**Hand-over after the visit to the pool-care brand**

The customer sells chemicals and accessories to owners of family pools and wants a cordless robotic cleaner for flat pool floors under its own label. It would be made for them under contract, 50,000 a year. It sits in the lower middle of the shelf, so cost matters a great deal, but returns for leaks would cost more than the margin.

What they need:

- It cleans unattended for 1.5 hours on a charge, turns back by itself at a wall, and lets the owner change its path by hand to suit the pool.
- It draws at least 8 m³/h, holds back everything above 200 micrometres, and stores two litres of leaves and grit.
- It works down to 2 m, IP68, in chlorinated water at 0 to 45 °C, and lies in the sun between runs.
- Rated power 50 W. It must charge from the brand's present charger, 12.6 V and 1.8 A.
- No larger than 450 mm long, 420 mm wide and 300 mm high, to suit their carton and shelf. No more than 6.5 kg dry, since older owners carry it.
- The owner gets it back from the bottom without entering the water. He may lift it still full, at a single point: allow 120 N.
- Emptying and rinsing take no tools.
- A 12 mm test finger must not reach a moving blade from any side, also with the cleaner opened for rinsing.

The maker is a contract manufacturer of garden and household appliances. It has a toolroom, presses for plastics and sheet metal, machining, painting, electronics assembly and a leak-test line. Its regular suppliers cover castings, extrusions, rubber, springs, textiles, foams, motors and battery packs.

They want samples for tank trials before they commit to tools.

**Design reasoning**

## What the water and the owner ask

- **Depth.** 2 m of water is 0.02 MPa on anything sealed.
- **Lifting.** 5.7 kg dry plus some 6.5 litres of trapped water is 120 N on one handle or on the cord. The lower half hangs on two latches, so each must hold 60 N.
- **Energy.** A 12.6 V charger means three lithium cells in series, 11.1 V nominal.
- **Hands.** I assume that someone turns a setting against its stop with 2 N·m.

## One jet that both cleans and drives

| Choice | Option | Result |
|---|---|---|
| Travel | Driven wheels beside a pump | A 10 W gear motor makes 44 W; 1.5 h needs 66 Wh, more than the 55.5 Wh of six cells |
| | **Pump jet pushes, wheels run free** | 34 W, 51 Wh |
| Reversing | One pump and a diverter | Saves a motor, needs an actuator with its own seal |
| | **Two opposed pumps, run in turn** | Doors in each outlet work by the flow alone |
| Wall sensing | Timer | Set for 10 m, it stands at the wall half the time in a 5 m pool |
| | Motion sensor in the drive | Stopping from an estimated 0.27 m/s in 0.1 s gives 0.3 g once; sliding along a wall gives little |
| | **Swinging end panels and a magnet** | Nothing passes through the sealed wall |
| Pack | Three cells | 28 Wh, 0.8 h |
| | **Six 18650 cells** | 55.5 Wh, 1.6 h at 34 W |
| | Nine cells | Would carry 50 W for 1.5 h, but adds cost, mass and a third layer |

The upper half is a shell with the sealed drive. The lower half is a dirt tray on wheels, closed by a flat filter. Water enters two floor slots of 22 × 140 mm, lifts a flap over each, drops its dirt, rises through the mesh and leaves by one nozzle.

## Pump, thrust and steering

Each 12 V, 50 W motor turns a 60 mm propeller directly. Pulsed to 34 W it should run at 2,900 rpm. At an assumed 70% efficiency that is 24 W, or 24 / 304 rad/s = 0.08 N·m: the motor's full continuous rating, with no margin. That rating, 27 W at the shaft for 50 W, implies only 54%, so samples must show the real speed and flow. I estimate 10 m³/h. The jet then gives 2.78 kg/s × 1.7 m/s = 4.7 N, which the motor's ball bearings take.

Four vanes in each outlet throw the jet about 38° toward the nozzle's pointer. With the pointer up, the jet presses the cleaner down. Turned 40°, it pushes sideways with 4.7 · sin 38° · sin 40° = 1.9 N, or 1.9 · 313/270 = 2.2 N at the nearer axle. I estimate that 1.5 N skids it, if the cleaner weighs only about 5 N in water. So two foam floats sit under the shell's shoulders and two steel plates, 0.26 kg each, lie low in the tray. Light above and heavy below, it also sinks upright.

## Knowing the wall

Water drag swings the leading panel in by up to 4°. Two rods, screwed into one, tie both panels together and carry a magnet past a Hall sensor inside the drive. The stroke is 64.5 · sin 4° = 4.5 mm. At a wall the drag ends and a 0.5 mm wire, free over about 38 mm, centres the rods with 3 · 193,000 · 0.00307 · 4.2 / 38³ = 0.14 N, after 0.3 mm of play in its fork. The controller then changes motors.

## Keeping two metres of water out

The drive has few openings: a lid on a 3 mm cord squeezed by a quarter, two end caps on O-rings, two shafts with two lip seals each, four self-sealing motor screws, and the charging socket. The switch knob works a Hall switch through the lid by a magnet. The largest flat is the lid's roof, 3 mm thick over about 100 × 104 mm: 0.31 · 0.02 · (100/3)² = 7 MPa. The caps are aluminium because they carry the motor's heat into the pump's stream.

## Tray, filter and latches

Under the mesh lie roughly 350 × 220 × 50 mm, 3.9 litres. The 180 micrometre mesh has four panes of 168 × 100 mm, so 10 m³/h passes at 0.04 m/s. Sprung flaps keep the dirt in when the pump stops, and umbrella valves under gauze drain the tray when it is lifted out.

Each side cover ends in a springy tab that hooks 3.2 mm under a ledge of the tray. Freeing it strains the 2.8 mm wall by 1.5 · 2.8 · 3.2 / 38² = 0.9%. When the cleaner is lifted, the tray drops 1.4 mm and its teeth sink 0.8 mm into windows in the hook, which locks it.

## What each piece is made of

At 50,000 a year every moulding earns its own steel tool. Main walls are about 3 mm, and most ribs 1.3 to 2.2 mm at the tip; faces have about 1° of draft, ribs and bores 0.6°.

| Pieces | Material | Process and what it asks |
|---|---|---|
| Shell, tray, covers, handles, panels, rods, collars, nozzles, ducts, vanes, doors, knob | ASA, for sun | Injection moulding; slides for latch, spigots and windows |
| Wheels, hub caps, flaps, brush bar | PP | Injection moulding |
| Filter frame | PP | Moulded over polyester mesh |
| Stub axles, rollers | Acetal | Injection moulding; run in water |
| Propellers | PP-GF30 | Injection moulding, parting along the blades |
| Guards, drive lid, port cap | PC | Injection moulding; cap then tapped |
| Drive housing; board carrier | PC-ABS V0; ABS V0 | Injection moulding |
| End caps | Aluminium A380 | Die casting, seats bored, coated |
| Sinker plates | Stainless 316 | Sawn and drilled |
| Flap and centring springs | Stainless 301 | Wire bending |
| Trim floats; float handle | Expanded PP; foamed PP | Moulding |
| Control board; battery pad | FR4; foam | Etched and soldered; die cut |

Bought parts are motors, battery pack, charging socket, sensors, seals, valves, screens, bristle strip, cord, pins, magnets, plugs, potting, screws, nuts, washers and the pole hook, which isn't in the model yet.

## Leads, assembly and service

All cables but the port cap's plain tether stay inside the drive. Keyed plugs connect pack, motors, wall sensor and socket to one board. The socket's leads are coiled in the lid's neck, so that the lid lifts far enough to unplug them.

The tray receives rollers, brush, valves, screens, sinkers, flaps, wheels and filter. The shell receives collars, covers and floats, then the closed drive from below, panels with rods and handles, and the nozzles with their guards. The top then presses onto the tray until both latches click. To empty it, the owner pulls two tabs, lifts off the top and takes out the filter. To change the pack, guards, nozzles, panels with rods and handles, and drive must come out, then ten lid screws: workshop work.

## Check against the brief

| Target | Verdict |
|---|---|
| 450 × 420 × 300 mm | Met: 396 × 365 × 272 mm |
| 6.5 kg dry | Met: 5.7 kg |
| 1.5 h per charge | To be tested: 55.5 / 34 = 1.6 h with new, full cells; at the full 50 W only 1.1 h |
| 50 W | Met: 50 W motors, one at a time |
| Present charger | To be tested: 12.6 V and 1.8 A suit the pack, but the diode in the charging path leaves it a little short of full (a transistor must replace it if the run drops below 1.5 h), and the charger's plug must match the socket |
| 8 m³/h | To be tested; 10 estimated |
| 200 micrometres | Met for what passes the mesh, 180; missed for the water that enters through gaps in the shell; bypass at the seat to be tested |
| Two litres of dirt | To be tested: 3.9 litres under the mesh, but two litres spread flat would lie about 10 mm above the inlets' rims and weigh on the flaps; if these then stick, the rims must rise and the flaps open less far, to stay clear of the filter |
| Turns at walls; path set by hand | To be tested |
| 2 m, IP68 | To be tested |
| 0 to 45 °C, chlorine, sun | To be tested; the pack charges at 0 to 45 °C and the drive's air may reach 55 °C, against 60 °C for discharge; how hot the pack gets lying in the sun must be measured and compared with its storage limit |
| Recovery without entering | Missed in the middle of a wide pool: at 2 m depth the float's 3 m cord reaches the edge from about 2 m out; farther out the owner needs a pole. A hook that fits a telescopic pool pole must come in the carton, to draw float and cleaner to the edge; it has still to be chosen, adds a little cost, and its reach must be tried in a wide pool |
| 120 N at one point | To be tested; 96 N upward gives 48 N on each of a handle's two screws, and the 72 N sideways adds to that by levering on the handle's feet; latches and cord eye need the same test |
| No tools to empty | Met: two tabs free the top, and the filter lifts out by hand |
| 12 mm finger | Openings about 10 mm or less; to be confirmed with the probe |
| Low cost | Not costed; parts, tools and assembly must be priced before release |
| Samples for tank trials | Not built yet; they must come before any tool is ordered |

Weak spots: steering has a small margin and depends on the trim in water, which must be worked out from the pieces' volumes and set with floats and plates. About 400 mm² of gaps in the shell, by estimate, let the pump draw unfiltered water past the 6,160 mm² of floor slots. Before release for tools these gaps must be closed, those round the rods without rubbing on them, or covered with the filter's mesh where air has to pass. Tests must show that the mesh, once wet, lets air out as the cleaner sinks and in as it drains, and that the centring spring's 0.14 N still moves the rods. A clogged mesh pushes the filter's cross bars upward. With its ends free, the shorter one as a plain bar, 6 × 2.3 mm in polypropylene of 1,300 MPa, would bend by 206³ / (48 · 1,300 · 6.1) = 23 mm under 1 N in the middle. A rib 16 mm high on it brings that down to 206³ / (48 · 1,300 · 1,340) = 0.1 mm; the longer bar, with the shell close above its ends, has a rib of 6 mm. The pump's full suction on a clogged mesh is far more than 1 N, so the bars' sag must be worked out for that and needs a test. The model still has the open gaps in the shell.

design.py (build123d, millimetres) builds the pieces and their assembly, and ends with product, the parts list, where each made piece names the folder of its shop programs. Its other words: bodies: what moves as one, the first standing still; joins: how the copies of a body hold; joints: a tree, each at 0 in the pose drawn; stops: copies that meet at the end of a range; loops: pins that close a linkage; rolls: how it runs on the floor; springs: their two ends; cables: drawn only; order: each copy with the way it comes from, and how far; show: about six seconds of the product at work; along: threaded on before the wire is fixed; bends: pressed aside as the other moves; limbs: a latch, tab or flap that bends as part of its piece; yearly: how many are made in a year; spec: the ratings, loads, sizes and flows of such a product; drives: what moves each axis. Part 1 of 4:

FILE: design.py
"""Cordless jet-driven pool cleaner: a shell with a sealed twin pump, latched onto a wheeled dirt tray."""

import functools
import math

from build123d import *


# Mouldings in general
WALL = 3
RIB = 1.8
DRAFT = 1
CORE_DRAFT = 0.6  # ribs, bosses and bores
SHUT_OFF = 3.5  # where steel meets steel
PLAY = 0.2
PRESS, GLUE = 0.08, 0.15
SMALL_SCREW, SCREW, BIG_SCREW = 2.9, 3.5, 4.2  # ISO 7049 tapping screws
PILOT = {SMALL_SCREW: 2.3, SCREW: 2.8, BIG_SCREW: 3.4}
CLEAR = {SMALL_SCREW: 3.2, SCREW: 4, BIG_SCREW: 4.8}
BOSS = {SMALL_SCREW: 6, SCREW: 7, BIG_SCREW: 8.4}
PIN_D, PIN_L = 3, 12  # steel pins
MAGNET_D, MAGNET_H, POTTING = 8, 4, 1.2  # each magnet lies under epoxy
BOTH = (1, -1)

# Wheels; heights along the axle count from the wheel's inner face
AXLE_X, AXLE_Z = 135, 63
WHEEL_R, WHEEL_W, WHEEL_Y = 63, 35, 147.5
TREAD_CROWN, RIM_R, FACE_R = 1.2, 59.2, 53
DISC_R, DISC_Z = 36, 5.5
HUB_R, HUB_TOP, HUB_BACK, PRISE_W, PRISE_DEPTH = 14, 30.5, -4, 4, 2.8
JOURNAL_R, JOURNAL_TOP = 10.3, 25.5
SPOKES, SPOKE_WALL, SPOKE_GAP, SPOKE_CORNER = 5, 2.6, 8.6, 11
DISC_HOLE_D, DISC_HOLE_R = 12, 29
GROOVE_PAIRS, GROOVE_W, GROOVE_DEPTH, GROOVE_LONG, GROOVE_SHORT = 30, 2.6, 1.1, 17, 10.5
CAP_R, CAP_H, CAP_PLUG_R = 11.5, 2.8, 7.5
CAP_BEAD, CAP_BEAD_AT, CAP_LEAD, CAP_SLIT = 0.35, 6, 3.5, 4  # the four fingers that snap the hub cap into its axle
SPIGOT_R, SPIGOT_END = 6, 10.5
WHEEL_TURNS = {"front near": 90, "rear near": 130, "rear far": 100, "front far": 75}

# Fenders, shared by shell and tray
FENDER_R, FLARE_R, FLARE_Y, FENDER_Y, FLARE_LAND, FLARE_BLEND = 55, 61, 130, 143, 2.5, 20
SIDE_Y = 125
POST_R, POST_RIB_X = 23, 11
POST_BACK_X, POST_BACK_Y = 4, 131.5  # the ribs behind each wheel spigot

# Tray
FLOOR_Z, BILGE_R = 10, 14
SEAT_X, SEAT_Y, SEAT_Z, SEAT_R, SEAT_WALL = 180, 112, 59, 10, 2.2
TRAY_SIDE_RIBS, TRAY_END_RIBS, GUTTER = (-28, 28), (-75, -25, 25, 75), 4  # the gutter runs round the seat wall to its drains
CATCH_X, CATCH_Y, CATCH_Z, CATCH_FOOT, CATCH_RIBS = 32, 143.5, 42, 22, (5.5, 16.5, 29)
CATCH_GRIP, CATCH_H = 3.2, 3.4
TOOTH_XS, TOOTH_W, TOOTH_T, TOOTH_H = (5.5, 16.5), 5, 1.4, 0.8  # the tray's weight sinks these into the hook's windows, and locks the latch
INLET_X, INLET_W, INLET_L, INLET_Z = 105, 22, 140, 32
FLAP_X, FLAP_T, FLAP_PIN_D, FLAP_TAIL, FLAP_TAIL_Y, FLAP_OPEN = 124, 2, 4, 10, 68, 60
FLAP_Z, FLAP_HALF, FLAP_FRONT, FLAP_PEG = INLET_Z + FLAP_T, 74, 91, 14
CRADLE_Y, CRADLE_T, KEEPER_OFFSET = 90, 3, 6.2
SPRING_WIRE, SPRING_R, SPRING_PITCH, SPRING_TURNS, SPRING_LEG, SPRING_Y = 0.5, 2.6, 0.8, 5, 17, 75
SINKER_X, SINKER_W, SINKER_L, SINKER_T, SINKER_HOLE = 71, 30, 180, 6, 9
SINKER_Z, SINKER_RIBS = 18.5, (12, 75)
WASHER_D, WASHER_BORE, WASHER_T = 15, 5.3, 1.2  # DIN 9021 M5
DRAIN_Y, DRAIN_R, DRAIN_STEM = 123, 10, 3  # the gutter's umbrella valves, under the wheel posts
SUMP_X, SUMP_Y, SUMP_R, SUMP_STEM = 30.5, 80, 17, 4  # the dirt chamber's umbrella valves
SCREEN_D, SCREEN_BORE, SCREEN_T, SCREEN_DOME = 39, 30, 3, 11  # G1 1/4 screen washers over them
ROLLER_D, ROLLER_W, ROLLER_PIN_L, ROLLER_Z = 24, 4.5, 28, 16
BARB, BARB_Y, BARB_W, FINGER_T, FINGER_TOP = 0.35, 8.2, 3.3, 1.3, 24  # the spring fingers that the rollers' pins snap between
ROLLER_XS = (157.5, 29, -29, -157.5)
BRUSH_L, BRUSH_W, BRUSH_Z = 210, 10, 8
BRUSH_H, BRUSH_HOOK_Y = 8, 70
BRUSH_ARM_W, BRUSH_ARM_T, BRUSH_ARM_ROOT, BRUSH_BARB, BRUSH_POCKET_W, BRUSH_POCKET_L = 4.8, 1.2, 4.5, 0.9, 7, 3.6  # the brush's hooks spring in pockets of its bar
TUFTS, TUFT_D, BRISTLE_SLOT, BRISTLE_GRIP, BRISTLE_LIFT = 41, 2.6, 3.6, 3.5, 0.6

# Filter
FILTER_TOP, FILTER_RIM, FILTER_BAR, FILTER_FLANGE = 71, 9, 6, 1.8
FILTER_LONG_RIB, FILTER_SHORT_RIB = 77, 87  # tops of the ribs on the cross bars, clear of the shell's troughs and of the drive
FILTER_WING_X, FILTER_WING_Y, FILTER_LIP_X = 166, 121, 183
MESH_Z, MESH_T, MESH_GRIP, MESH_R = 68.4, 0.3, 3, 4
MESH_X, MESH_Y = (edge - FILTER_RIM + MESH_GRIP for edge in (SEAT_X, SEAT_Y))
PIP_X, PIP_Y, PIP_D, PIP_H = 174, 106, 6, 2.5

# Shell
WALL_DRAFT = 1.1
HUMP_KNEE, HUMP_BAND_Y, HUMP_BAND, DECK_Y, DECK_KNEE = 133, 82, (176, 197), 66.3, 221
HUMP_X, HUMP_DRAFT, HUMP_CORNER, SHOULDER_Z, CHEEK_X = 112, 2, 205, 205, 86  # the corners are cut off along x + y = HUMP_CORNER
DECK_Z, DECK_R, DECK_X, POCKET_X = 240, 520, 56.5, 64
PLINTH_X, PLINTH_Y, PLINTH_Z = 145.5, 97.5, 127
PLINTH_BLEND, TROUGH_BLEND, DECK_BLEND = 4, 2, 1.2
PUMP_Z, BORE_R, TUNNEL_X, TROUGH_R, TROUGH_X = 123, 35.3, 124, 41, 140.5
KNOB_X, KNOB_HOLE_R = 15, 26.1
WELL_R, WELL_Z, WELL_SCREW_R, WELL_POCKET_D = 37, 235, 40, 13
WELL_SCREWS, LAMP_HOLE_D, LAMP_HOLE_AT = (60, 180, 300), 4, (32.5, 163)  # angles about the knob; radius and angle
EYE_X, EYE_TOP, EYE_T, EYE_HOLE = -46, 252, 4.4, 7
MOUNT_X, MOUNT_Y, MOUNT_VENT_D, MOUNT_GRIP, MOUNT_PILOT, MOUNT_PLAY = 51, 60, 4.2, 18, 1.5, 0.3
GUARD_SCREW_X, GUARD_SCREW_Y, GUARD_EAR_Z = 117, 46, 113
HOLD_RIBS, SIDE_HOLD_RIBS = (-95, -55, 55, 95), (22, 66)
COVER_SCREWS, TURRET_D, COVER_PILOT = ((42, 103, 174.5), (74, 76, 212.5)), 14, 1  # the covers stand in sockets on hollow turrets, and are screwed from below
STOP_Y = 82
TRIM_X, TRIM_W, TRIM_L, TRIM_H, TRIM_PEG_Y, TRIM_PEG_D, TRIM_PEG_L = 87, 36, 100, 32, 30, 3.6, 20  # foam under the shoulders

# Side covers. Upper face: y and z in the middle, and how far both have moved at x = 100
COVER_WALL, COVER_SPAN, COVER_BLEND = 2.8, 170, 5
COVER_UPPER = ((166, 150, 6, -18), (138, 164.5, 6, -18), (124, 174.5, 4, -16), (111, 186.5, 1.5, -13.5), (100.5, 199, 0.5, -11), (90, 213, 0.5, -8), (74, 234, 1.5, -3.5), (58, 254, 2, 0))
COVER_LOWER = ((124, 192), (138.5, 165), (145, 147), (150.5, 126), (153, 100), (152, 79), (150, 55), (147.5, 38), (142, 15))  # y, z
COVER_BEVEL = (((0, 68, 240), (0, 84, 231)), ((50, 68, 237.5), (46, 86, 228)), ((87, 68.5, 232.5), (79, 92, 222)), ((111, 69.5, 225), (98, 97, 216)), ((122.5, 72, 216), (105, 101, 207)),
               ((131.5, 76, 200), (104, 109, 192)), ((144.5, 84.5, 167), (83, 146, 163)), ((151.5, 90.5, 146), (74, 172, 143)), ((156, 95, 124), (78, 177, 120)))  # edge, and a point down the bevel
COVER_ARCH = ((0, 29.5, 0, 46), (34, 29.5, 26, 46), (52, 36.5, 40, 51), (63, 53, 47, 62), (68, 72, 51, 77), (73.5, 93, 56, 101), (83, 112, 67, 124), (96, 126, 83, 142), (111, 133.5, 104, 153),
              (124, 134, 122, 154), (138, 130, 138, 150), (149, 126, 149, 146), (155, 130, 155, 150))  # x, z of the edge, and of its chamfer further out
ARCH_Y, CHAMFER_Y = 139, 160
COVER_RIM = ((66.8, 260), (66.8, 234), (67.8, 225), (74.2, 200), (83, 167), (88.5, 149), (92, 131), (96, 110))  # y, z
SLOTS, SLOT_X, SLOT_PITCH, SLOT_W, SLOT_Z, SLOT_H, SLOT_DROP, SLOT_FAN = 9, 10, 9.9, 2, 166.5, 7, 15.5, 3
TAB_X, TAB_ROOT, TAB_FOOT, SLIT_W, TAB_OPEN = 30, 79, 31, 2, 6
HOOK_RIBS, HOOK_Y, HOOK_PLAY = (-22, -11, 0, 11, 22), CATCH_Y - CATCH_GRIP, TOOTH_H + 0.6  # the hook springs in clear of the teeth
HOOK_TOP, HOOK_T = CATCH_Z - HOOK_PLAY, 2
GUIDE_X, GUIDE_Z = 35.3, (49, 56)  # the ribs that stiffen the cover and centre the top on the tray
ARROW_W, ARROW_Z, ARROW_H = 21, 53, 7

# Handles, end panels and the rods between them
HANDLE_CURVE = ((87, 233), (102, 229.5), (114, 224.7), (121, 219), (127, 210.5), (131.5, 201.3))  # x, z
HANDLE_SIDE = ((66.2, 240), (66.2, 234), (67.2, 225), (73.6, 200), (73.8, 190))  # y, z
HANDLE_SCREW_X, HANDLE_SCREW_Y, HANDLE_LIP_Z, HANDLE_FOOT = 96, 56, 226, (88, 108.5)
HINGE_X, HINGE_Z, KNUCKLE_R, KNUCKLE_Y, KNUCKLE_W, NOTCH_Z = 124.5, 204.5, 4.2, 65, 4.2, 210.5
PANEL_T, PANEL_SWING = 2.6, 4
PANEL_RIB_X, PANEL_RIB_Z = 123, 199.5
PANEL_CURVE = ((127.7, 209), (145.6, 167), (155.3, 131.5))  # x, z
PANEL_SIDE = ((64.2, 209), (64.2, 200), (72.8, 200), (81.6, 167), (87, 149), (90.3, 131.5))  # y, z
ARCH_R, ARCH_Z, ARCH_LIP = 46.5, 137.5, 6
ROD_X, ROD_Y, ROD_Z, ROD_T, ROD_H, ROD_JOINT_X = 148.5, 70.3, 140, 4, 8, 78
WINDOW_W, WINDOW_H = 7, 10
LAP, LAP_T, MAGNET_FACE = -2.5, 3, 5.2  # where the two rods lie on each other, and how far the magnet stands out
ROD_WINDOW, BAFFLES, BAFFLE_X, BAFFLE_PITCH = (5.1, 8.3), 4, 110, 4  # half sizes of the rods' windows, and the baffles that fill them
WIRE_D, WIRE_R, WIRE_FOOT, WIRE_END, FORK_Y, FORK_W = 0.5, 2.1, 9, 114, 110.5, 1.1  # the spring that centres the panels

# Nozzles; lengths along the pump axis count from the middle of the robot
COLLAR_FRONT, COLLAR_KNEE, COLLAR_R, COLLAR_MOUTH_R, COLLAR_T = 148, 131, 56, 41.1, 2.2
COLLAR_TAB = (117, 127)
TICK_STEP, TICK_LONG, TICK_SHORT = 10, 6, 3
NOZZLE_RANGE, REAR_NOZZLE_SET, DOOR_AJAR = 40, 20, 12  # the nozzles turn so far each way
NOZZLE_BACK, NOZZLE_FRONT, NOZZLE_BACK_R, NOZZLE_R, NOZZLE_WALL, NOZZLE_FACE = 141, 181.5, 40.5, 38.7, 2.6, 2
FLUTES, FLUTE_W, FLUTE_DEPTH, FLUTE_START = 16, 6, 0.7, 154
DUCT_R, DUCT_BORE_R, DUCT_BACK, DUCT_FLANGE_R, DUCT_FLANGE_T = 35, 31.5, 90, 38.8, 2.5
DUCT_GATE_FLAT, DUCT_LEDGE_R, DUCT_KEY_W = 38.1, 37.3, 4  # the flat keeps the gate's stub off the nozzle's seat
PRONGS, PRONG_PITCH, PRONG_W, PRONG_END = 11, 26, 5, 77.5
VANES, VANE_Y, VANE_PITCH, VANE_TURN, VANE_L, VANE_FRONT = 4, -22, 12, 50, 20, 173.3
VANE_T, VANE_TIP_T, SPINE_T, VANE_BARB_X, VANE_BARB = 2, 1.3, 1.8, 131, 0.7
DUCT_RING_X, DUCT_PEG_X, PEG_D, RAMP_X, RAMP_LIP = 116, 107, 5, 152, 22
DOOR_X, DOOR_Y, DOOR_T, DOOR_ROOF, DOOR_R, DOOR_OPEN = 177.5, 25.5, 2.2, 9, 35.4, 75
DOOR_KNUCKLE, DOOR_PIN_END, DOOR_PIN_D, DOOR_SILL, DOOR_GAP, DOOR_LUG, DOOR_SHOULDER = 19.5, 24, 3, 26, 0.4, 3.1, 5.3
GUARD_BACK, GUARD_T, GRID_X, GRID_PITCH, GRID_BAR, GRID_COLUMNS, GRID_ROWS = 65, 2.6, 68, 7.5, 1.8, 3, 8

# Sealed drive
BOX_X, BOX_Y, BOX_R, BOX_FLOOR, JOINT_Z, LID_TOP = 55, 57, 26, 132, 185, 210
FLANGE_W, FLANGE_T, LID_INSET, LID_FLANGE_T = 5, 4.5, 2, 4
SIDE_SCREW, END_SCREW, LID_PAD = (20, 64.5), (62, 38), 5
LID_SCREWS = [(sx * x, sy * y) for x, y in (SIDE_SCREW, END_SCREW) for sx in BOTH for sy in BOTH] + [(s * END_SCREW[0], 0) for s in BOTH]
DOWEL_X, DOWEL_Y, DOWEL_D = -8, 64, 3  # off centre, so that the lid fits one way only
LID_CORD, LID_SQUEEZE, LID_GROOVE_W = 3, 0.75, 3.9
CORD, THIN_CORD, SQUEEZE = 2.5, 2, 0.8  # O-ring cords, and the share of them left when fitted
DRAG_SQUEEZE = 0.88  # the same for the rings that hold knob and nozzles where they are set
TUBE_R, TUBE_BORE_R, TUBE_ROOT, TUBE_END, LUG_CIRCLE_R = 25.2, 21.5, 53, 70, 29
MOTOR_R, MOTOR_L, MOTOR_PILOT_R, MOTOR_PILOT_H, MOTOR_HOLES, SHAFT_D = 18, 57, 6.5, 3, 25, 5  # 555 can motor
END_CAP_T, SEAL_X, SEAL_D, SEAL_H, SEAL_LIP = 3.5, 73.5, 12, 4, 1.8
SLEEVE_L, GLAND_LEAD, GLAND_W, CAP_GATE_FLAT = 26, 2.1, 2.8, 25.8
PROP_X, PROP_L, PROP_R, PROP_HUB_R, BLADES, BLADE_ARC, BLADE_T, BLADE_EDGE, PROP_PITCH = 90, 16, 30, 6, 3, 96, 2.4, 0.9, 50
SHAFT_TIP_D, SHAFT_FLAT, SHAFT_END = 4, 1.5, 113
BATTERY_X, BATTERY_Y, BATTERY_Z, BATTERY_H = 28, 34, 143, 37  # six 18650 cells
BATTERY_RIB_X, BATTERY_RIB_Y = 17, 28
PAD_X, PAD_Y, PAD_R, PAD_T = 24, 30, 3, 4
PROBE_X, PROBE_Y, PROBE_W, PROBE_T, PROBE_L = 9, 50.3, 6, 3, 16  # beside the rod's magnet, so that its field rises one way and falls the other
CARRIER_T, CARRIER_RIB_H, BOARD_Z, BOARD_X, BOARD_Y, BOARD_T = 2.2, 6, 193.5, 36, 28, 1.6
BOARD_HOLES = [(32, 24), (-32, 24), (-32, -24), (32, -20)]  # one is out of square, so that the board fits one way only
CARRIER_SCREWS, CARRIER_KEY_X = ((44, -29), (-44, 29)), 8
POWER_PLUG_XS, SENSOR_PLUG_X, POWER_ROW, SENSOR_ROW, CHARGE_ROW = (-15, 0, 15), 4, 15, 19, 9.5
VH_PITCH, VH_HOLE, XH_PITCH = 3.96, 1.7, 2.5  # JST VH and XH
NECK_R, NECK_TOP, STEP_R, STEP_TOP, RING_SEAT_R, RING_SEAT_H = 18, 252, 20.2, 224, 22.15, 4
SOCKET_THREAD, SOCKET_FLANGE_R, SOCKET_FLANGE_T, SOCKET_L, PORT_THREAD, PORT_TOP = 16, 14, 2.5, 16, 24, 265
SOCKET_FLAT, SOCKET_NUT_FLATS, SOCKET_NUT_H = 7.3, 19, 2.8
FINE_PITCH, PORT_THREAD_TOP, PORT_TAPPED, PORT_SEAL_T, PORT_ROOF = 1.5, 261.8, 8.6, 1.8, 266.5

# Knob, port cap and float
KNOB_R, KNOB_TOP, KNOB_FLUTES, KNOB_FLUTE_Z = 25.5, 253, 36, 236.5
KNOB_FLANGE_R, KNOB_FLANGE_T, KNOB_FLANGE_TOP = 28.5, 2.4, WELL_Z - WALL - 0.3
KNOB_ARM_R, KNOB_OFF, KNOB_TURN, KNOB_STOP_D = 31.5, 90, 60, 5
PORT_CAP_R, PORT_CAP_Z, PORT_CAP_TOP, PORT_CAP_RIBS = 15, 255.5, 269, 28
CORD_D, HANK_TURNS, HANK_PITCH, HANK_AT, HANK_HALF = 3, 8, 2.6, -31, 38.5
FLOAT_D, FLOAT_TILT, FLOAT_AT = 9, 43, (-53, 13.5, 248)
FLOAT_PATH = ((25, 25, 9), (15, 2, 20), (27, -19, 9), (-6, -HANK_HALF, 14), (-39, -HANK_HALF, 14), (-55, -24, 12), (-55, 24, 12), (-39, HANK_HALF, 14), (-6, HANK_HALF, 14))
FLOAT_EYE, FLOAT_EYE_R = (-1, -27), 7
FLOAT_GATE_FLAT = HANK_HALF + FLOAT_D / 2 - 0.3  # under the cord
HITCH_AT, HITCH_ANGLE, HITCH_L, HITCH_W = (-1, -35), 95, 16.5, 12
KNOT_LOOP = ((3.6, 246.5, 2), (3.6, 253, 2), (-15, 264, 6), (-23.5, 257, 6), (-23, 246.5, 4.5))  # y, z


def taper(length, angle=DRAFT):
    return length * math.tan(math.radians(angle))


def polar(r, angle):
    return r * math.cos(math.radians(angle)), r * math.sin(math.radians(angle))


def mirrored(points):
    """A half outline and its image across the second axis."""
    return [*points, *((-p[0], *p[1:]) for p in reversed(points) if p[0])]


def outline(points, plane=Plane.XY, inset=0):
    """A polygon; a third number rounds that corner."""
    with BuildSketch(plane) as sketch:
        Polygon(*(p[:2] for p in points), align=None)
        for corner in (p for p in points if len(p) > 2):
            fillet(sketch.vertices().sort_by_distance((*corner[:2], 0))[0], corner[2])
        if inset:
            offset(amount=-inset, kind=Kind.INTERSECTION)
    return sketch.sketch


def rounded(half_x, half_y, r, z, at=(0, 0)):
    with BuildSketch(Plane.XY.offset(z)) as sketch:
        with Locations(at):
            RectangleRounded(2 * half_x, 2 * half_y, r) if r else Rectangle(2 * half_x, 2 * half_y)
    return sketch.sketch


def block(half_x, half_y, z0, z1, draft=DRAFT, r=0, at=(0, 0)):
    """A drafted block that has these sizes at z0 and shrinks toward z1."""
    less = taper(abs(z1 - z0), draft)
    with BuildPart() as part:
        loft([rounded(half_x, half_y, r, z0, at), rounded(half_x - less, half_y - less, r and r - less, z1, at)], ruled=True)
    return part.part


def prism(points, plane, half, inset=0):
    with BuildPart() as part:
        extrude(outline(points, plane, inset), amount=half, both=True)
    return part.part


def turned(points):
    """A body of revolution about Z, from (radius, height)."""
    with BuildPart() as part:
        revolve(outline(points, Plane.XZ), Axis.Z)
    return part.part


def pin(at, way, d, length):
    return Solid.make_cylinder(d / 2, length, Plane(at, z_dir=way))


def post(tip, way, d, length, draft=CORE_DRAFT):
    """A drafted round that is d across at its tip and grows toward its root."""
    return Solid.make_cone(d / 2, d / 2 + taper(length, draft), length, Plane(tip, z_dir=way))


def pilot(mouth, way, screw, depth):
    """The cored, drafted hole for a tapping screw."""
    return post(Vector(mouth) + Vector(way) * depth, -Vector(way), PILOT[screw] - 2 * taper(depth, CORE_DRAFT), depth)


def rib(points, plane, t=RIB, tip=None, along=1):
    """A rib of this outline, t thick at its tip and drafted along the plane's first (0) or second (1) axis."""
    tip = max(p[along] for p in points) if tip is None else tip
    sides = [Wire.make_polygon([plane.from_local_coords((*p, s * (t / 2 + taper(abs(p[along] - tip), CORE_DRAFT)))) for p in points]) for s in BOTH]
    return Solid.make_loft(sides, ruled=True)


def at_x(x):
    """The plane across the robot at x, with y and z as its axes."""
    return Plane.YZ.offset(x)


def at_y(y):
    """The plane along the robot at y, with x and z as its axes."""
    return Plane.XZ.offset(-y)


def above(z, way=1):
    return Solid.make_box(900, 900, 400, Plane((-450, -450, z if way > 0 else z - 400)))


def ends(*shapes):
    """The shapes, and the same at the robot's other end."""
    return [*shapes, *(s.rotate(Axis.Z, 180) for s in shapes)]


def corners(*shapes):
    """The shapes in all four quarters."""
    return ends(*shapes, *(s.mirror(Plane.XZ) for s in shapes))


def edges_near(part, *points):
    """The edges whose middles lie nearest these points, in all four quarters."""
    spots = dict.fromkeys((sx * x, sy * y, z) for x, y, z in points for sx in BOTH for sy in BOTH)
    return [min(part.edges(), key=lambda edge: (edge @ 0.5 - Vector(spot)).length) for spot in spots]


UP, DOWN, FORE, AFT, FAR, NEAR = (0, 0, 1), (0, 0, -1), (1, 0, 0), (-1, 0, 0), (0, 1, 0), (0, -1, 0)
PUMP = Location(Plane((0, 0, PUMP_Z), x_dir=FAR, z_dir=FORE))  # carries the pump's round pieces, which are drawn about Z


# ---------------------------------------------------------------- shell

def fender(inset):
    """The flared barrel about the front axle, with its end faces drafted from the seam."""
    r, tip, y = FENDER_R - inset, FLARE_R - 1.1 * inset, FENDER_Y - inset
    flare = [(y + 1, tip), (FENDER_Y - FLARE_LAND, tip)] if not inset else [(FENDER_Y, tip + 1.4)]
    with BuildPart() as part:
        revolve(outline(mirrored([(flare[0][0], 0), *flare, *([(FLARE_Y, r), (0, r + 0.15)] if inset else [(FLARE_Y, r, FLARE_BLEND)])]), Plane((AXLE_X, 0, AXLE_Z), x_dir=FAR, z_dir=UP)), Axis((AXLE_X, 0, AXLE_Z), FAR))
        lean = y - taper(FLARE_R + 2)
        add(prism(mirrored([(lean, AXLE_Z - FLARE_R - 2), (y, AXLE_Z), (lean, AXLE_Z + FLARE_R + 2)]), at_x(AXLE_X), FLARE_R + 2), mode=Mode.INTERSECT)
    return part.part


def side_wall_y(z):
    """The outside of the shell's upright side walls."""
    return SIDE_Y - taper(z - AXLE_Z, WALL_DRAFT) if z <= HUMP_KNEE else HUMP_BAND_Y - taper(z - HUMP_BAND[0], WALL_DRAFT)


def end_wall_x(z):
    return HUMP_X - taper(z - PLINTH_Z, HUMP_DRAFT)


def deck_z(x):
    return DECK_Z - DECK_R + math.sqrt(DECK_R**2 - x * x)


def by_knob(r, angle):
    x, y = polar(r, angle)
    return KNOB_X + x, y


WELL_SPOTS = [by_knob(WELL_SCREW_R, angle) for angle in WELL_SCREWS]


def hump(inset):
    low, high, corner = AXLE_Z - 20, DECK_Z + 20, HUMP_CORNER / math.sqrt(2) - inset
    with BuildPart() as part:
        section = [(side_wall_y(z), z) for z in (low, HUMP_KNEE, *HUMP_BAND)] + [(DECK_Y, DECK_KNEE), (DECK_Y - taper(high - DECK_KNEE, WALL_DRAFT), high)]
        extrude(outline(mirrored(section), Plane.YZ, inset), amount=AXLE_X, both=True)
        side = [(end_wall_x(low), low), (end_wall_x(SHOULDER_Z), SHOULDER_Z), (CHEEK_X + 0.6, SHOULDER_Z), (CHEEK_X - 0.4, high)]
        extrude(outline(mirrored(side), Plane.XZ, inset), amount=SIDE_Y + 5, both=True, mode=Mode.INTERSECT)
        add(pin((0, -SIDE_Y - 9, DECK_Z - DECK_R), FAR, 2 * (DECK_R - inset), 2 * SIDE_Y + 18).rotate(Axis((0, 0, DECK_Z - DECK_R), FAR), 90), mode=Mode.INTERSECT)
        add(block(corner, corner, low, high).rotate(Axis.Z, 45), mode=Mode.INTERSECT)
        add(ends(*(post((x, y, z - inset), DOWN, TURRET_D - 2 * inset, 42, CORE_DRAFT) for x, y, z in COVER_SEATS)))
        # finger pockets between deck and handles
        run = (POCKET_X - DECK_X) / (deck_z(DECK_X) - SHOULDER_Z)
        pocket = prism([(POCKET_X, SHOULDER_Z), (AXLE_X, SHOULDER_Z), (AXLE_X, high), (POCKET_X - run * (high - SHOULDER_Z), high)], Plane.XZ, SIDE_Y, -inset)
        inner = DECK_Y - WALL - 0.4 + inset
        pocket &= block(2 * AXLE_X, inner + taper(high - DECK_KNEE, WALL_DRAFT), high, SHOULDER_Z - 10, WALL_DRAFT)
        add(ends(pocket), mode=Mode.SUBTRACT)
        # the well round the knob, with a pocket for each screw
        add([post((x, y, WELL_Z - inset), UP, d + 2 * inset, 12, 3) for (x, y), d in (((KNOB_X, 0), 2 * WELL_R), *((at, WELL_POCKET_D) for at in WELL_SPOTS))], mode=Mode.SUBTRACT)
    return part.part


def trough(grow=0):
    """The hollow in the fender in which the nozzle lies; grown, its back face is drafted for the core."""
    hollow = post((TROUGH_X - 1.4 * grow, 0, PUMP_Z), FORE, 2 * (TROUGH_R + grow), 215 - TROUGH_X)
    return hollow & block(50, 60, PUMP_Z - 50, PUMP_Z + 5, -0.8, 0, (TROUGH_X - 0.9 * grow + 50, 0)) if grow else hollow


def duct_bore(end=TROUGH_X + 1):
    start = HUMP_X - 2 * WALL
    return post((start, 0, PUMP_Z), FORE, 2 * BORE_R - 0.1, end - start)


def rod_window(end=HUMP_X + 2):
    start = HUMP_X - 2 * WALL
    window = block(*ROD_WINDOW, start, end, -CORE_DRAFT, 2, (ROD_Y - 0.5, ROD_Z + 1 - PUMP_Z)).moved(PUMP)
    return [window, window.mirror(Plane.YZ)]


@functools.cache
def shell_body(inset=0):
    with BuildPart() as part:
        add(ends(fender(inset)))
        add(hump(inset))
        length = (PLINTH_X - HUMP_X + 14) / 2
        add(ends(block(length - inset, PLINTH_Y - inset, PLINTH_Z - inset, AXLE_Z + 25, -2, 6 - inset, (PLINTH_X - length, 0))))
        add(ends(trough(inset)), mode=Mode.SUBTRACT)
        add(above(AXLE_Z - inset, -1), mode=Mode.SUBTRACT)
        if not inset:
            crown, rim = AXLE_Z + FENDER_R, AXLE_Z + FENDER_R / 3
            root = [(AXLE_X - 13, PLINTH_Y, crown - 2), (PLINTH_X - 1.5, PLINTH_Y - 1.5, crown - 1), (PLINTH_X, (PLINTH_Y + TROUGH_R) / 2, crown - 1)]
            fillet(edges_near(part, *root), PLINTH_BLEND)
            fillet(edges_near(part, (AXLE_X + FENDER_R - 3, 0, rim)), TROUGH_BLEND)
            fillet(edges_near(part, (DECK_X, 0, deck_z(DECK_X))), DECK_BLEND)
    return part.part


def post_notches():
    return corners(pin((AXLE_X, FENDER_Y - 2 * WALL, AXLE_Z), FAR, 2 * (POST_R + PLAY), 2 * WALL + 1))


def eye_window():
    """Steel rises through the deck to form the cord eye's underside."""
    w, top = EYE_HOLE / 2, EYE_TOP - 4
    foot = DECK_Z - 9
    window = prism([(EYE_X - w - 0.4, foot), (EYE_X + w + 0.4, foot), (EYE_X + w, top - 2), (EYE_X + w - 2, top), (EYE_X - w + 2, top), (EYE_X - w, top - 2)], Plane.XZ, EYE_T)
    return window & block(EYE_HOLE, EYE_T / 2 + 0.1 + taper(top - foot, 3), foot, top + 1, 3, 0, (EYE_X, 0))


def mount_vents(grow=0):
    return corners(post((MOUNT_X, MOUNT_Y, JOINT_Z + MOUNT_GRIP), UP, MOUNT_VENT_D - 0.6 + grow, DECK_Z - JOINT_Z - MOUNT_GRIP + 2))


COVER_SEATS = [(s * x, y, z) for s in BOTH for x, y, z in COVER_SCREWS]


def boss_socket(screw, depth, through, play=0.15):
    """A screw hole under a chamfered socket, whose mouth is at z = 0 and which locates that screw's boss."""
    r, hole = BOSS[screw] / 2 + play, CLEAR[screw] / 2
    return turned([(0, -through), (hole, -through), (hole, -depth), (r, -depth), (r, -0.5), (r + 0.5, 0), (0, 0)])


def swung(point, angle):
    """Where a point (x, z) of the front panel lies when this swings outward by angle."""
    dx, dz = point[0] - HINGE_X, point[1] - HINGE_Z
    x, z = polar(math.hypot(dx, dz), math.degrees(math.atan2(dz, dx)) + angle)
    return HINGE_X + x, HINGE_Z + z


PANEL_STOP = swung((PLINTH_X + 4, 136), -PANEL_SWING)
ROD_SCREW_Z = ROD_Z + LAP - LAP_T
WIRE_X, WIRE_Z = ROD_JOINT_X - WIRE_R, ROD_SCREW_Z + WIRE_D / 2 - 0.02


def make_shell():
    with BuildPart() as part:
        add(shell_body())
        add(ends(pin((HUMP_X - WALL, 0, PUMP_Z), FORE, 2 * (BORE_R + WALL), TUNNEL_X - HUMP_X + WALL) & block((TUNNEL_X - HUMP_X + 20) / 2, 60, PUMP_Z, PUMP_Z + 45, DRAFT, 0, ((TUNNEL_X + HUMP_X - 20) / 2, 0))))
        add(shell_body(WALL), mode=Mode.SUBTRACT)
        # ribs that hold the filter's ends down
        edge = AXLE_X + FENDER_R - WALL
        hold = [(SEAT_X - FILTER_RIM, FILTER_TOP), (FILTER_LIP_X + 1, FILTER_TOP), (FILTER_LIP_X + 1.4, AXLE_Z), (edge + 2, AXLE_Z), (edge + 2, PLINTH_Z), (SEAT_X - FILTER_RIM - 2, PLINTH_Z)]
        within = fender(WALL / 2)
        add(ends(*(rib(hold, at_y(y), tip=AXLE_Z) & within for y in HOLD_RIBS)))
        # ribs that hold the filter's long sides on their seat and drop inside the tray's rim, and the fork for the centring spring
        y, roof = SEAT_Y - FILTER_RIM + 3, HUMP_BAND[0] - 10
        toe, rim = SEAT_Z + FILTER_FLANGE + 0.4, SIDE_Y - WALL - 0.3
        side = [(y, FILTER_TOP), (SEAT_Y + 1, FILTER_TOP), (SEAT_Y + 3, toe), (rim - 0.6, toe), (rim, toe + 0.8), (rim + 0.02, AXLE_Z), (SIDE_Y, AXLE_Z), (SIDE_Y, roof), (y - taper(roof - FILTER_TOP), roof)]
        foot, slot = WIRE_Z - 3.5, FORK_W / 2
        fork = [(6, roof), (5.5, foot), (slot + 1, foot), (slot + 0.05, foot + 1.2), (slot, WIRE_Z + 2.5)]
        within = hump(WALL / 2)
        add(corners(*(rib(side, at_x(x), 1.5, toe) & within for x in SIDE_HOLD_RIBS)))
        add(rib([(WIRE_X + u, z) for u, z in mirrored(fork)], at_y(FORK_Y), tip=foot) & within)
        # bosses for drive and guards, and pegs for the trim floats
        mount = (MOUNT_X, MOUNT_Y, JOINT_Z - MOUNT_PILOT)
        add(corners(post(mount, UP, BOSS[BIG_SCREW], deck_z(MOUNT_X) - 1.5 - mount[2]), post((GUARD_SCREW_X, GUARD_SCREW_Y, GUARD_EAR_Z), UP, BOSS[SCREW], PLINTH_Z - 1 - GUARD_EAR_Z),
                    post((TRIM_X, TRIM_PEG_Y, SHOULDER_Z - WALL - TRIM_PEG_L), UP, TRIM_PEG_D - 0.4, TRIM_PEG_L + 1)))
        # cord eye and the stops of the end panels
        add(rib([(EYE_X - 11.5, DECK_Z - 4.5), (EYE_X + 12, DECK_Z - 3), (EYE_X + 5.5, EYE_TOP - 2), (EYE_X + 3, EYE_TOP), (EYE_X - 3, EYE_TOP), (EYE_X - 5.5, EYE_TOP - 2)], Plane.XZ, EYE_T - 0.3))
        stop_x, stop_z = PANEL_STOP
        add(corners(rib([(stop_x - 12, PLINTH_Z - 1), (stop_x + 0.1, PLINTH_Z - 1), (stop_x - 0.05, stop_z + 3), (stop_x - 3, stop_z + 3)], at_y(STOP_Y), 2.2)))
        add([*ends(duct_bore()), *rod_window(), *post_notches(), eye_window(), *mount_vents(), *ends(*(Pos(seat) * boss_socket(SCREW, COVER_PILOT, WALL) for seat in COVER_SEATS))], mode=Mode.SUBTRACT)
        add(corners(pilot(mount, UP, BIG_SCREW, MOUNT_PILOT + MOUNT_GRIP + 1), pilot((GUARD_SCREW_X, GUARD_SCREW_Y, GUARD_EAR_Z), UP, SCREW, 12),
                    pin((HANDLE_SCREW_X, HANDLE_SCREW_Y, SHOULDER_Z + 1), DOWN, CLEAR[SCREW], WALL + 2),
                    block((COLLAR_TAB[1] - COLLAR_TAB[0]) / 2 + PLAY, 1.7, PLINTH_Z - WALL - 1, PLINTH_Z + 1, 0, 0, (sum(COLLAR_TAB) / 2, COLLAR_R - 1.7))), mode=Mode.SUBTRACT)
        # holes in the well: for the knob, the screws, and the lamps' light
        with BuildSketch(Plane.XY.offset(WELL_Z)):
            for at, d in (((KNOB_X, 0), 2 * KNOB_HOLE_R), (by_knob(*LAMP_HOLE_AT), LAMP_HOLE_D), *((at, CLEAR[SCREW]) for at in WELL_SPOTS)):
                with Locations(at):
                    Circle(d / 2)
        extrude(amount=-WALL, mode=Mode.SUBTRACT)
    return part.part


def make_trim_float():
    """Takes weight off the wheels, so that the jet can steer, and rights the robot as it sinks. Drawn hanging from its top face."""
    with BuildPart() as part:
        add(block(TRIM_W / 2, TRIM_L / 2, 0, -TRIM_H, 2, 5))
        fillet(part.faces().sort_by(Axis.Z)[0].edges(), 3)
        add([post((0, s * TRIM_PEG_Y, -TRIM_PEG_L - 1), UP, TRIM_PEG_D - 1, TRIM_PEG_L + 1) for s in BOTH], mode=Mode.SUBTRACT)
    return part.part


# ---------------------------------------------------------------- side covers

def normals(points):
    """The unit normal to the left of a run of points."""
    runs = [Vector(*b[:2]) - Vector(*a[:2]) for a, b in zip([points[0], *points[:-1]], [*points[1:], points[-1]])]
    return [Vector(-r.Y, r.X).normalized() for r in runs]


def spaced(points):
    return [sum(math.dist(a, b) for a, b in zip(points[:k], points[1:k + 1])) for k in range(len(points))]


def cover_face(plane, points, inset, steps, closing):
    moved = [plane.from_local_coords((p[0] + n.X * inset, p[1] + n.Y * inset)) for p, n in zip(points, normals(points))]
    return Wire([Edge.make_spline(moved, parameters=steps), *Wire.make_polygon([moved[-1], *(plane.from_local_coords(c) for c in closing), moved[0]], close=False).edges()])


def cover_ring(half, steps, closing_z):
    """A closed loop: a curve through the half and its image, shut by straight lines."""
    points = [Vector(-p.X, p.Y, p.Z) for p in half[:0:-1]] + half
    a, b = points[0], points[-1]
    shut = Wire.make_polygon([b, (b.X + 3, b.Y, closing_z), (a.X - 3, a.Y, closing_z), a], close=False)
    return Wire([Edge.make_spline(points, parameters=[-s for s in steps[:0:-1]] + steps), *shut.edges()])


@functools.cache
def cover_body(inset=0):
    """The far cover as a solid: sloping upper face, bulging lower face, bevelled rim and chamfered wheel arches."""
    steps = spaced([row[:2] for row in COVER_UPPER])
    upper = Solid.make_loft([cover_face(at_x(x), [(y + dy * (x / 100)**2, z + dz * (x / 100)**2) for y, z, dy, dz in COVER_UPPER], inset, steps, [(30, 260), (30, 0), (195, 0)])
                             for x in (k * COVER_SPAN / 2 for k in range(-2, 3))])
    lower = Solid.extrude(Face(cover_face(at_x(-COVER_SPAN - 1), COVER_LOWER[::-1], inset, spaced(COVER_LOWER[::-1]), [(110, 262), (32, 262), (32, 12)])), (2 * COVER_SPAN + 2, 0, 0))
    edge, inward = ([Vector(row[k]) for row in COVER_BEVEL] for k in (0, 1))
    runs = [Vector(1, 0, 0)] + [b - a for a, b in zip(edge, edge[2:] + edge[-1:])]
    sink = [run.cross(b - a).normalized() * -inset for run, a, b in zip(runs, edge, inward)]
    edge, inward = ([p + s for p, s in zip(points, sink)] for points in (edge, inward))
    steps = spaced([row[0] for row in COVER_BEVEL])
    bevel = Solid.make_loft([cover_ring(half, steps, 5) for half in ([Vector(p.X * 1.01, 50, p.Z + 0.5) for p in edge], edge, inward, [Vector(p.X, 200, p.Z) for p in inward])], ruled=True)
    ways = [Vector(0, 1)] + normals(COVER_ARCH)[1:]
    steps = spaced([row[:2] for row in COVER_ARCH])
    rings = [[Vector(row[k] + n.X * more, y, row[k + 1] + n.Y * more) for row, n in zip(COVER_ARCH, ways)]
             for k, y, more in ((0, 45, inset - taper(ARCH_Y - 45)), (0, ARCH_Y - 0.4 * inset, inset), (2, CHAMFER_Y - 0.4 * inset, inset))]
    arch = Solid.make_loft([cover_ring(half, steps, 265) for half in rings], ruled=True)
    with BuildPart() as part:
        add(bevel)
        for limit in (upper, lower, arch):
            add(limit, mode=Mode.INTERSECT)
        if not inset:
            fillet([crease for crease in part.edges() if max((crease @ k).Y for k in (0, 1)) > ARCH_Y + 3], COVER_BLEND)
    return part.part


@functools.cache
def behind_cover():
    """All that lies behind the cover's rim: the shell's room."""
    with BuildPart() as part:
        add(prism([*COVER_RIM, (COVER_RIM[-1][0] + 0.5, -40), (0, -40), (0, 300), (COVER_RIM[0][0], 300)], Plane.YZ, 230))
        plinth = prism([(60, -40), (60, PLINTH_Z + 2.6), (PLINTH_Y + 1, PLINTH_Z + 0.4), (PLINTH_Y + 1, -40)], Plane.YZ, 230)
        add(plinth & prism(mirrored([(PLINTH_X + 4, 59), (PLINTH_X + 1.5, PLINTH_Y + 2)]), Plane.XY, 150))
        top = HUMP_KNEE + 8
        add(prism(mirrored([(HUMP_CORNER - 59, 60), (HUMP_CORNER - SIDE_Y, SIDE_Y + 1)]), Plane.XY.offset((top - 40) / 2), (top + 40) / 2))
        add(prism(mirrored([(CATCH_X + 6, 60), (CATCH_X + 2, CATCH_Y + 0.7)]), Plane.XY.offset((CATCH_Z - 40) / 2), (CATCH_Z + 40) / 2))
    return part.part


def hook_windows():
    """The windows for the ledge's teeth, with the way down from them that their cores take."""
    inner, outer = CATCH_Y - TOOTH_T - 0.3, CATCH_Y + 0.5
    return [block(TOOTH_W / 2 + 1, (outer - inner) / 2, HOOK_TOP + 0.3, 0, -CORE_DRAFT, 0, (s * x, (inner + outer) / 2)) for x in TOOTH_XS for s in BOTH]


def make_side_cover():
    with BuildPart() as part:
        add(cover_body())
        add([cover_body(COVER_WALL), behind_cover()], mode=Mode.SUBTRACT)
        # guide ribs, screw bosses with their gussets, and the latch's hook
        within = cover_body(COVER_WALL / 2)
        low, knee = GUIDE_Z
        guide = [(SIDE_Y + 0.3, HUMP_BAND[0]), (SIDE_Y + 0.3, knee), (SIDE_Y + 4, low), (CHAMFER_Y, low - 0.6), (CHAMFER_Y, HUMP_BAND[0])]
        add([rib(guide, at_x(s * GUIDE_X), 1.3, SIDE_Y, 0) & within for s in BOTH])
        for x, y, z in COVER_SEATS:
            tip = (x, y, z - COVER_PILOT)
            add([post(tip, UP, BOSS[SCREW], 30) & within, rib([(y, z + 0.5), (y + 20, z + 0.5), (y, z + 25)], at_x(x), 1.4, z) & within])
            add(pilot(tip, UP, SCREW, 22) & cover_body(COVER_WALL - 0.4), mode=Mode.SUBTRACT)
        y = CATCH_Y + 0.7
        ramp = [(HOOK_Y, HOOK_TOP - 0.5), (HOOK_Y, HOOK_TOP - HOOK_T), (y, HOOK_TOP - 7.5), (y + 1, HOOK_TOP - 7.5), (y + 2, HOOK_TOP - 0.5)]
        shelf = [(HOOK_Y, HOOK_TOP), (HOOK_Y, HOOK_TOP - HOOK_T), (y + 2, HOOK_TOP - HOOK_T - 0.2), (y + 2, HOOK_TOP + 0.06)]
        add([*(rib(ramp, at_x(x), 2, HOOK_Y, 0) for x in HOOK_RIBS), prism(shelf, Plane.YZ, max(HOOK_RIBS) + 2)])
        # the lip by which a finger pulls the tab
        add(prism([(y, TAB_FOOT), (y + 1.4, TAB_FOOT), (y + 2.5, TAB_FOOT + 5), (y, TAB_FOOT + 5)], Plane.YZ, TAB_X - SLIT_W / 2))
        add(hook_windows(), mode=Mode.SUBTRACT)
        # air slots and the slits beside the latch tab
        with BuildSketch(at_y(CHAMFER_Y)):
            for x in (s * (SLOT_X + k * SLOT_PITCH) for s in BOTH for k in range(SLOTS)):
                z = SLOT_Z - SLOT_DROP * (x / 100)**2
                SlotCenterPoint((x + SLOT_FAN * x / 200, z + SLOT_H / 2), (x + SLOT_FAN * x / 100, z + SLOT_H), SLOT_W)
            with Locations([(s * TAB_X, TAB_ROOT - 30) for s in BOTH]):
                SlotOverall(60, SLIT_W, rotation=90)
        extrude(amount=CHAMFER_Y - 112, mode=Mode.SUBTRACT)
        # the arrow that shows which way the tab opens
        arrow = prism([(-ARROW_W / 2, ARROW_Z), (ARROW_W / 2, ARROW_Z), (0, ARROW_Z + ARROW_H)], at_y(CHAMFER_Y), 15)
        add(arrow - cover_body(0.4), mode=Mode.SUBTRACT)
    return part.part


# ---------------------------------------------------------------- handles, end panels, rods

def handle_section(inset, floor=190):
    """What lies under the handle's top, seen from the side."""
    points = [(x - n.X * inset, z - n.Y * inset) for (x, z), n in zip(HANDLE_CURVE, normals(HANDLE_CURVE))]
    with BuildSketch(Plane.XZ) as sketch:
        with BuildLine():
            Spline(*points)
            Polyline(points[-1], (points[-1][0] + 4, floor), (points[0][0] - 12, floor), (points[0][0] - 12, points[0][1] + 2), points[0])
        make_face()
    return sketch.sketch


def hinge_hole(d, start, length):
    return [pin((HINGE_X, s * start, HINGE_Z), (0, s, 0), d, length) for s in BOTH]


def panel_notch():
    return block(12, KNUCKLE_Y - 0.2, NOTCH_Z, 195, -3, 0, (HINGE_X + 3, 0))


def make_handle():
    back, foot = HANDLE_CURVE[0][0], HANDLE_CURVE[-1][1]
    with BuildPart() as part:
        extrude(handle_section(0), amount=80, both=True)
        extrude(handle_section(COVER_WALL, 185), amount=81, both=True, mode=Mode.SUBTRACT)
        add(prism([(back - 0.7, foot + 0.1), (140, foot + 0.1), (140, 240), (back + 0.1, 240)], Plane.XZ, 82), mode=Mode.INTERSECT)
        add(panel_notch(), mode=Mode.SUBTRACT)
        within = extrude(handle_section(COVER_WALL / 2), amount=80, both=True, mode=Mode.PRIVATE)
        # finger lip, screw bosses with their feet, and knuckles
        add(rib([(-64, HANDLE_LIP_Z), (64, HANDLE_LIP_Z), (64.2, 236), (-64.2, 236)], at_x(back + 1.3), 2, HANDLE_LIP_Z) & within)
        add([post((HANDLE_SCREW_X, s * HANDLE_SCREW_Y, SHOULDER_Z), UP, BOSS[SCREW], 30) & within for s in BOTH])
        heel, toe = HANDLE_FOOT
        add([rib([(heel + 0.4, SHOULDER_Z), (toe, SHOULDER_Z), (toe + 0.5, 236), (heel, 236)], at_y(s * HANDLE_SCREW_Y), 1.5, SHOULDER_Z) & within for s in BOTH])
        web = [(HINGE_X - KNUCKLE_R, HINGE_Z), (HINGE_X + KNUCKLE_R, HINGE_Z), (HINGE_X + KNUCKLE_R, 225), (HINGE_X - KNUCKLE_R - 0.5, 225)]
        add([rib(web, at_y(s * (KNUCKLE_Y + KNUCKLE_W / 2 + 0.2)), KNUCKLE_W - 0.4, HINGE_Z) & within for s in BOTH])
        add(hinge_hole(2 * KNUCKLE_R - 0.1, KNUCKLE_Y + 0.4, KNUCKLE_W - 0.4))
        add(prism(mirrored(HANDLE_SIDE), at_x(110), 40), mode=Mode.INTERSECT)
        add([*hinge_hole(PIN_D - PRESS, KNUCKLE_Y - 1, KNUCKLE_W + 2), *(pilot((HANDLE_SCREW_X, s * HANDLE_SCREW_Y, SHOULDER_Z), UP, SCREW, 22) for s in BOTH)], mode=Mode.SUBTRACT)
    return part.part


def behind_panel(inset, half=120):
    """What lies behind the end panel's curved face."""
    face = Edge.make_three_point_arc(*((x, 0, z) for x, z in PANEL_CURVE))
    return pin(face.arc_center - Vector(0, half, 0), FAR, 2 * (face.radius - inset), 2 * half)


def arch_plug(r, draft):
    """The nozzle arch as a drafted plug along the pump axis."""
    with BuildPart() as part:
        for x, grow in ((125, taper(35, draft)), (160, 0)):
            with BuildSketch(at_x(x)):
                with Locations((0, ARCH_Z - 20)):
                    SlotCenterToCenter(40, 2 * (r + grow), rotation=90)
        loft(ruled=True)
    return part.part


def rod_pin_hole(d, length=14):
    return pin((ROD_X, ROD_Y - 7, ROD_Z), FAR, d, length)

def make_front_panel():
    foot = PANEL_SIDE[-1][1]
    with BuildPart() as part:
        extrude(outline(mirrored(PANEL_SIDE), at_x(115)), amount=45, dir=FORE)
        add(behind_panel(0), mode=Mode.INTERSECT)
        add(behind_panel(PANEL_T), mode=Mode.SUBTRACT)
        within = behind_panel(PANEL_T / 2)
        add((arch_plug(ARCH_R + 2.4, -DRAFT) & within & above(foot + 6)) - behind_panel(ARCH_LIP))
        add(arch_plug(ARCH_R, DRAFT), mode=Mode.SUBTRACT)
        add([prism([(s * (ARCH_R - 1), foot + 5), (s * (ARCH_R + 1.5), foot + 1.5), (s * (ARCH_R + 5), foot - 1), (s * (ARCH_R - 1), foot - 1)], at_x(150), 10) for s in BOTH], mode=Mode.SUBTRACT)
        # hinge lugs with a rib between them, the fork for the rod and the pads that meet the shell's stops
        lug = [(HINGE_X, HINGE_Z + KNUCKLE_R - 0.4), (140, HINGE_Z + KNUCKLE_R), (140, HINGE_Z - KNUCKLE_R - 5), (HINGE_X, HINGE_Z - KNUCKLE_R + 0.4)]
        add([rib(lug, at_y(s * (KNUCKLE_Y - 3)), 4, HINGE_X, 0) & within for s in BOTH])
        add(hinge_hole(2 * KNUCKLE_R - 0.9, KNUCKLE_Y - 5, 4))
        span = KNUCKLE_Y - 7
        add(rib([(PANEL_RIB_X, 6 - span), (PANEL_RIB_X, span - 6), (133, span), (133, -span)], Plane.XY.offset(PANEL_RIB_Z), 1.5, PANEL_RIB_X, 0) & within)
        cheek = [(ROD_X - 4, ROD_Z - 3), (ROD_X - 4, ROD_Z + 3), (160, ROD_Z + 10), (160, ROD_Z - 9)]
        add([rib(cheek, at_y(ROD_Y + s * (WINDOW_W / 2 + 1.6)), 2.8, ROD_X - 4, 0) & within for s in BOTH])
        pad = [(PLINTH_X + 4, 136), (PLINTH_X + 4.5, 134), (160, 133), (160, 143)]
        add([rib(pad, at_y(s * STOP_Y), 2, PLINTH_X + 4, 0) & within for s in BOTH])
        add([prism(mirrored([(WINDOW_W / 2, -WINDOW_H / 2), (WINDOW_W / 2, WINDOW_H / 2)]), Plane((150, ROD_Y, ROD_Z), x_dir=FAR, z_dir=FORE), 8),
             rod_pin_hole(PIN_D - PRESS), *hinge_hole(PIN_D + PLAY, KNUCKLE_Y - 6, 6)], mode=Mode.SUBTRACT)
    return part.part


def make_rear_panel():
    with BuildPart() as part:
        add(make_front_panel().mirror(Plane.YZ))
    return part.part


def rod_bar(eye, end):
    """A rod's bar and eye, drawn flat: x along it, y upward, z across the robot."""
    with BuildPart() as part:
        with BuildSketch():
            with Locations(((eye + end) / 2, 0)):
                SlotCenterToCenter(abs(end - eye), ROD_H)
        extrude(amount=ROD_T / 2, both=True, taper=DRAFT)
        hub = (WINDOW_W - 3 * PLAY) / 2
        add([post((eye, 0, s * hub), (0, 0, -s), ROD_H - 1.6, hub, DRAFT) for s in BOTH])
        add([post((eye, 0, 0), (0, 0, s), PIN_D + PLAY, hub) for s in BOTH], mode=Mode.SUBTRACT)
        # baffles on a runner fill the shell's window over the whole stroke, so that the pump draws from the floor
        middle, reach, high = math.copysign(BAFFLE_X, eye), (BAFFLES - 1) * BAFFLE_PITCH / 2, ROD_WINDOW[1] - 1.7
        for side in (ROD_WINDOW[0], 1 - ROD_WINDOW[0]):
            tip = side - math.copysign(0.2, side)
            baffle = [(1 + u, z) for u, z in mirrored([(high, 0), (high - 0.1, tip - math.copysign(1, side)), (high - 1.1, tip)])]
            add([rib(baffle, at_x(middle - reach + k * BAFFLE_PITCH), 1.3, tip) for k in range(BAFFLES)])
            add(rib([(middle + u, z) for u, z in mirrored([(reach + 5, 0), (reach + 1, side)])], at_y(1), 1.3, side))
    return part.part


ROD = Location(Plane((0, ROD_Y, ROD_Z), x_dir=FORE, z_dir=NEAR))


def make_long_rod():
    with BuildPart() as part:
        add(rod_bar(-ROD_X, ROD_JOINT_X - 5))
        add(prism([(ROD_JOINT_X - 8, LAP), (ROD_JOINT_X + 9, LAP), (ROD_JOINT_X + 9, -9), (ROD_JOINT_X - 12, -9)], Plane.XY, ROD_T), mode=Mode.SUBTRACT)
        add([pin((ROD_JOINT_X, LAP, 0), FAR, BOSS[SCREW], 11), post((0, 0, MAGNET_FACE), DOWN, MAGNET_D + 4, MAGNET_FACE, DRAFT), post((0, 0, -ROD_T / 2), UP, MAGNET_D + 4.1, ROD_T / 2, DRAFT)])
        add([pilot((ROD_JOINT_X, LAP, 0), FAR, SCREW, 12), post((0, 0, MAGNET_FACE - POTTING - MAGNET_H), UP, MAGNET_D + GLUE, MAGNET_H + POTTING, DRAFT)], mode=Mode.SUBTRACT)
    return part.part


def wire_path(reach, foot):
    """The centring spring's line about the rod's screw: its blade runs along y, its foot along x."""
    side = math.copysign(WIRE_R, reach)
    with BuildLine() as path:
        FilletPolyline((-WIRE_R, reach), (-WIRE_R, -side), (foot, -side), radius=WIRE_R)
    return path.wire()


def make_short_rod():
    with BuildPart() as part:
        add(rod_bar(ROD_X, ROD_JOINT_X + 8))
        with BuildSketch(Plane.XZ.offset(-LAP)):
            with Locations((ROD_JOINT_X + 4, 0)):
                SlotCenterToCenter(8, BOSS[SCREW] + 1)
        extrude(amount=LAP_T)
        add(prism([(ROD_JOINT_X + 4.2, LAP - 1), (ROD_JOINT_X + 4.2, 0), (ROD_JOINT_X + 9, 0), (ROD_JOINT_X + 9, LAP - 1)], Plane.XY, ROD_T / 2 - 0.1))
        add(pin((ROD_JOINT_X, LAP, 0), NEAR, CLEAR[SCREW], LAP_T), mode=Mode.SUBTRACT)
        # the groove in which the screw's head clamps the centring spring
        with BuildSketch(Plane.XZ.offset(LAP_T - LAP)):
            trace(wire_path(-WIRE_R - 4, WIRE_FOOT + 4).moved(Pos(ROD_JOINT_X, 0, 0)).edges(), WIRE_D + 0.06)
        extrude(amount=0.02 - WIRE_D, mode=Mode.SUBTRACT)
    return part.part


def make_centring_spring():
    """A wire that brings rods and panels back to the middle when a wall stops the robot: 0.14 N at the end of their stroke."""
    path = wire_path(WIRE_END - ROD_Y, WIRE_FOOT)
    with BuildPart() as part:
        with BuildSketch(Plane(path @ 0, z_dir=path % 0)):
            Circle(WIRE_D / 2)
        sweep(path=path)
    return part.part


# ---------------------------------------------------------------- tray

def throat(grow, top=INLET_Z):
    return block(INLET_W / 2 + 0.5 + grow, INLET_L / 2 + 0.5 + grow, FLOOR_Z - 1, top, DRAFT, 2 + grow, (INLET_X, 0))


def roller_pocket(x, grow):
    """The cross-shaped housing of a roller, with a tower each side in which its pin's fingers can bend."""
    r, axle = ROLLER_D / 2 + 1 + grow, PIN_D / 2 + 0.03 + grow
    with BuildPart() as part:
        for radius, half in ((r, ROLLER_W / 2 + 0.4 + grow), (axle, ROLLER_PIN_L / 2 + PLAY + grow)):
            with BuildSketch(Plane.XZ) as side:
                with BuildLine():
                    tip = polar(radius, DRAFT)
                    ThreePointArc((x + tip[0], ROLLER_Z + tip[1]), (x, ROLLER_Z + radius), (x - tip[0], ROLLER_Z + tip[1]))
                    foot = tip[0] + taper(ROLLER_Z)
                    Polyline((x - tip[0], ROLLER_Z + tip[1]), (x - foot, 0), (x + foot, 0), (x + tip[0], ROLLER_Z + tip[1]))
                make_face()
            add(extrude(side.sketch, amount=30, both=True, mode=Mode.PRIVATE) & block(30, half + taper(ROLLER_Z), 0, 40, DRAFT, 0, (x, 0)))
        add([block(PIN_D / 2 + FINGER_T + 2.4 + grow, BARB_W / 2 + 2 + grow, 0, FINGER_TOP + grow, DRAFT, 0, (x, s * BARB_Y)) for s in BOTH])
    return part.part


BARB_Z = ROLLER_Z - 1.15


def barb_windows():
    top = FINGER_TOP + 4
    window = block(PIN_D / 2 + 0.05, BARB_W, BARB_Z, top, -DRAFT) & block(PIN_D, BARB_W / 2 + 0.1, BARB_Z, top, -SHUT_OFF)
    return [Pos(x, t * BARB_Y) * window for x in ROLLER_XS for t in BOTH]


def brush_groove(grow):
    return block(BRUSH_W / 2 + 0.3 + grow, SIDE_Y + 5, FLOOR_Z - 1, BRUSH_Z + BRUSH_H + grow)


@functools.cache
def tray_body(inset=0):
    top, thin = AXLE_Z + inset, inset * 0.8
    with BuildPart() as part:
        add(ends(fender(inset)))
        section = [(SIDE_Y - inset - taper(AXLE_Z - FLOOR_Z), FLOOR_Z + inset, BILGE_R - inset), (SIDE_Y - inset + taper(10), AXLE_Z + 10)]
        add(prism(mirrored(section), Plane.YZ, AXLE_X))
        add([above(top), above(FLOOR_Z + inset, -1)], mode=Mode.SUBTRACT)
        add([*ends(throat(thin, INLET_Z + (not inset))), brush_groove(thin), *(roller_pocket(x, thin) for x in ROLLER_XS)], mode=Mode.SUBTRACT)
    return part.part


def spigot_hole():
    return pilot((AXLE_X, WHEEL_Y + SPIGOT_END, AXLE_Z), NEAR, BIG_SCREW, 15)


def drain_windows(at, r, stem):
    """Three windows under an umbrella of radius r, round the hole for its stem."""
    with BuildSketch(Plane((*at, FLOOR_Z - 1))) as sketch:
        Circle(0.84 * r)
        Circle(stem / 2 + 1.7, mode=Mode.SUBTRACT)
        with PolarLocations(r / 2, 3, start_angle=90):
            Rectangle(r, RIB, mode=Mode.SUBTRACT)
        Circle(stem / 2)
    return extrude(sketch.sketch, amount=WALL + 2, mode=Mode.PRIVATE).solids()


def spring_coil_end():
    return SPRING_Y + SPRING_PITCH * (SPRING_TURNS + SPRING_RISE / 360)
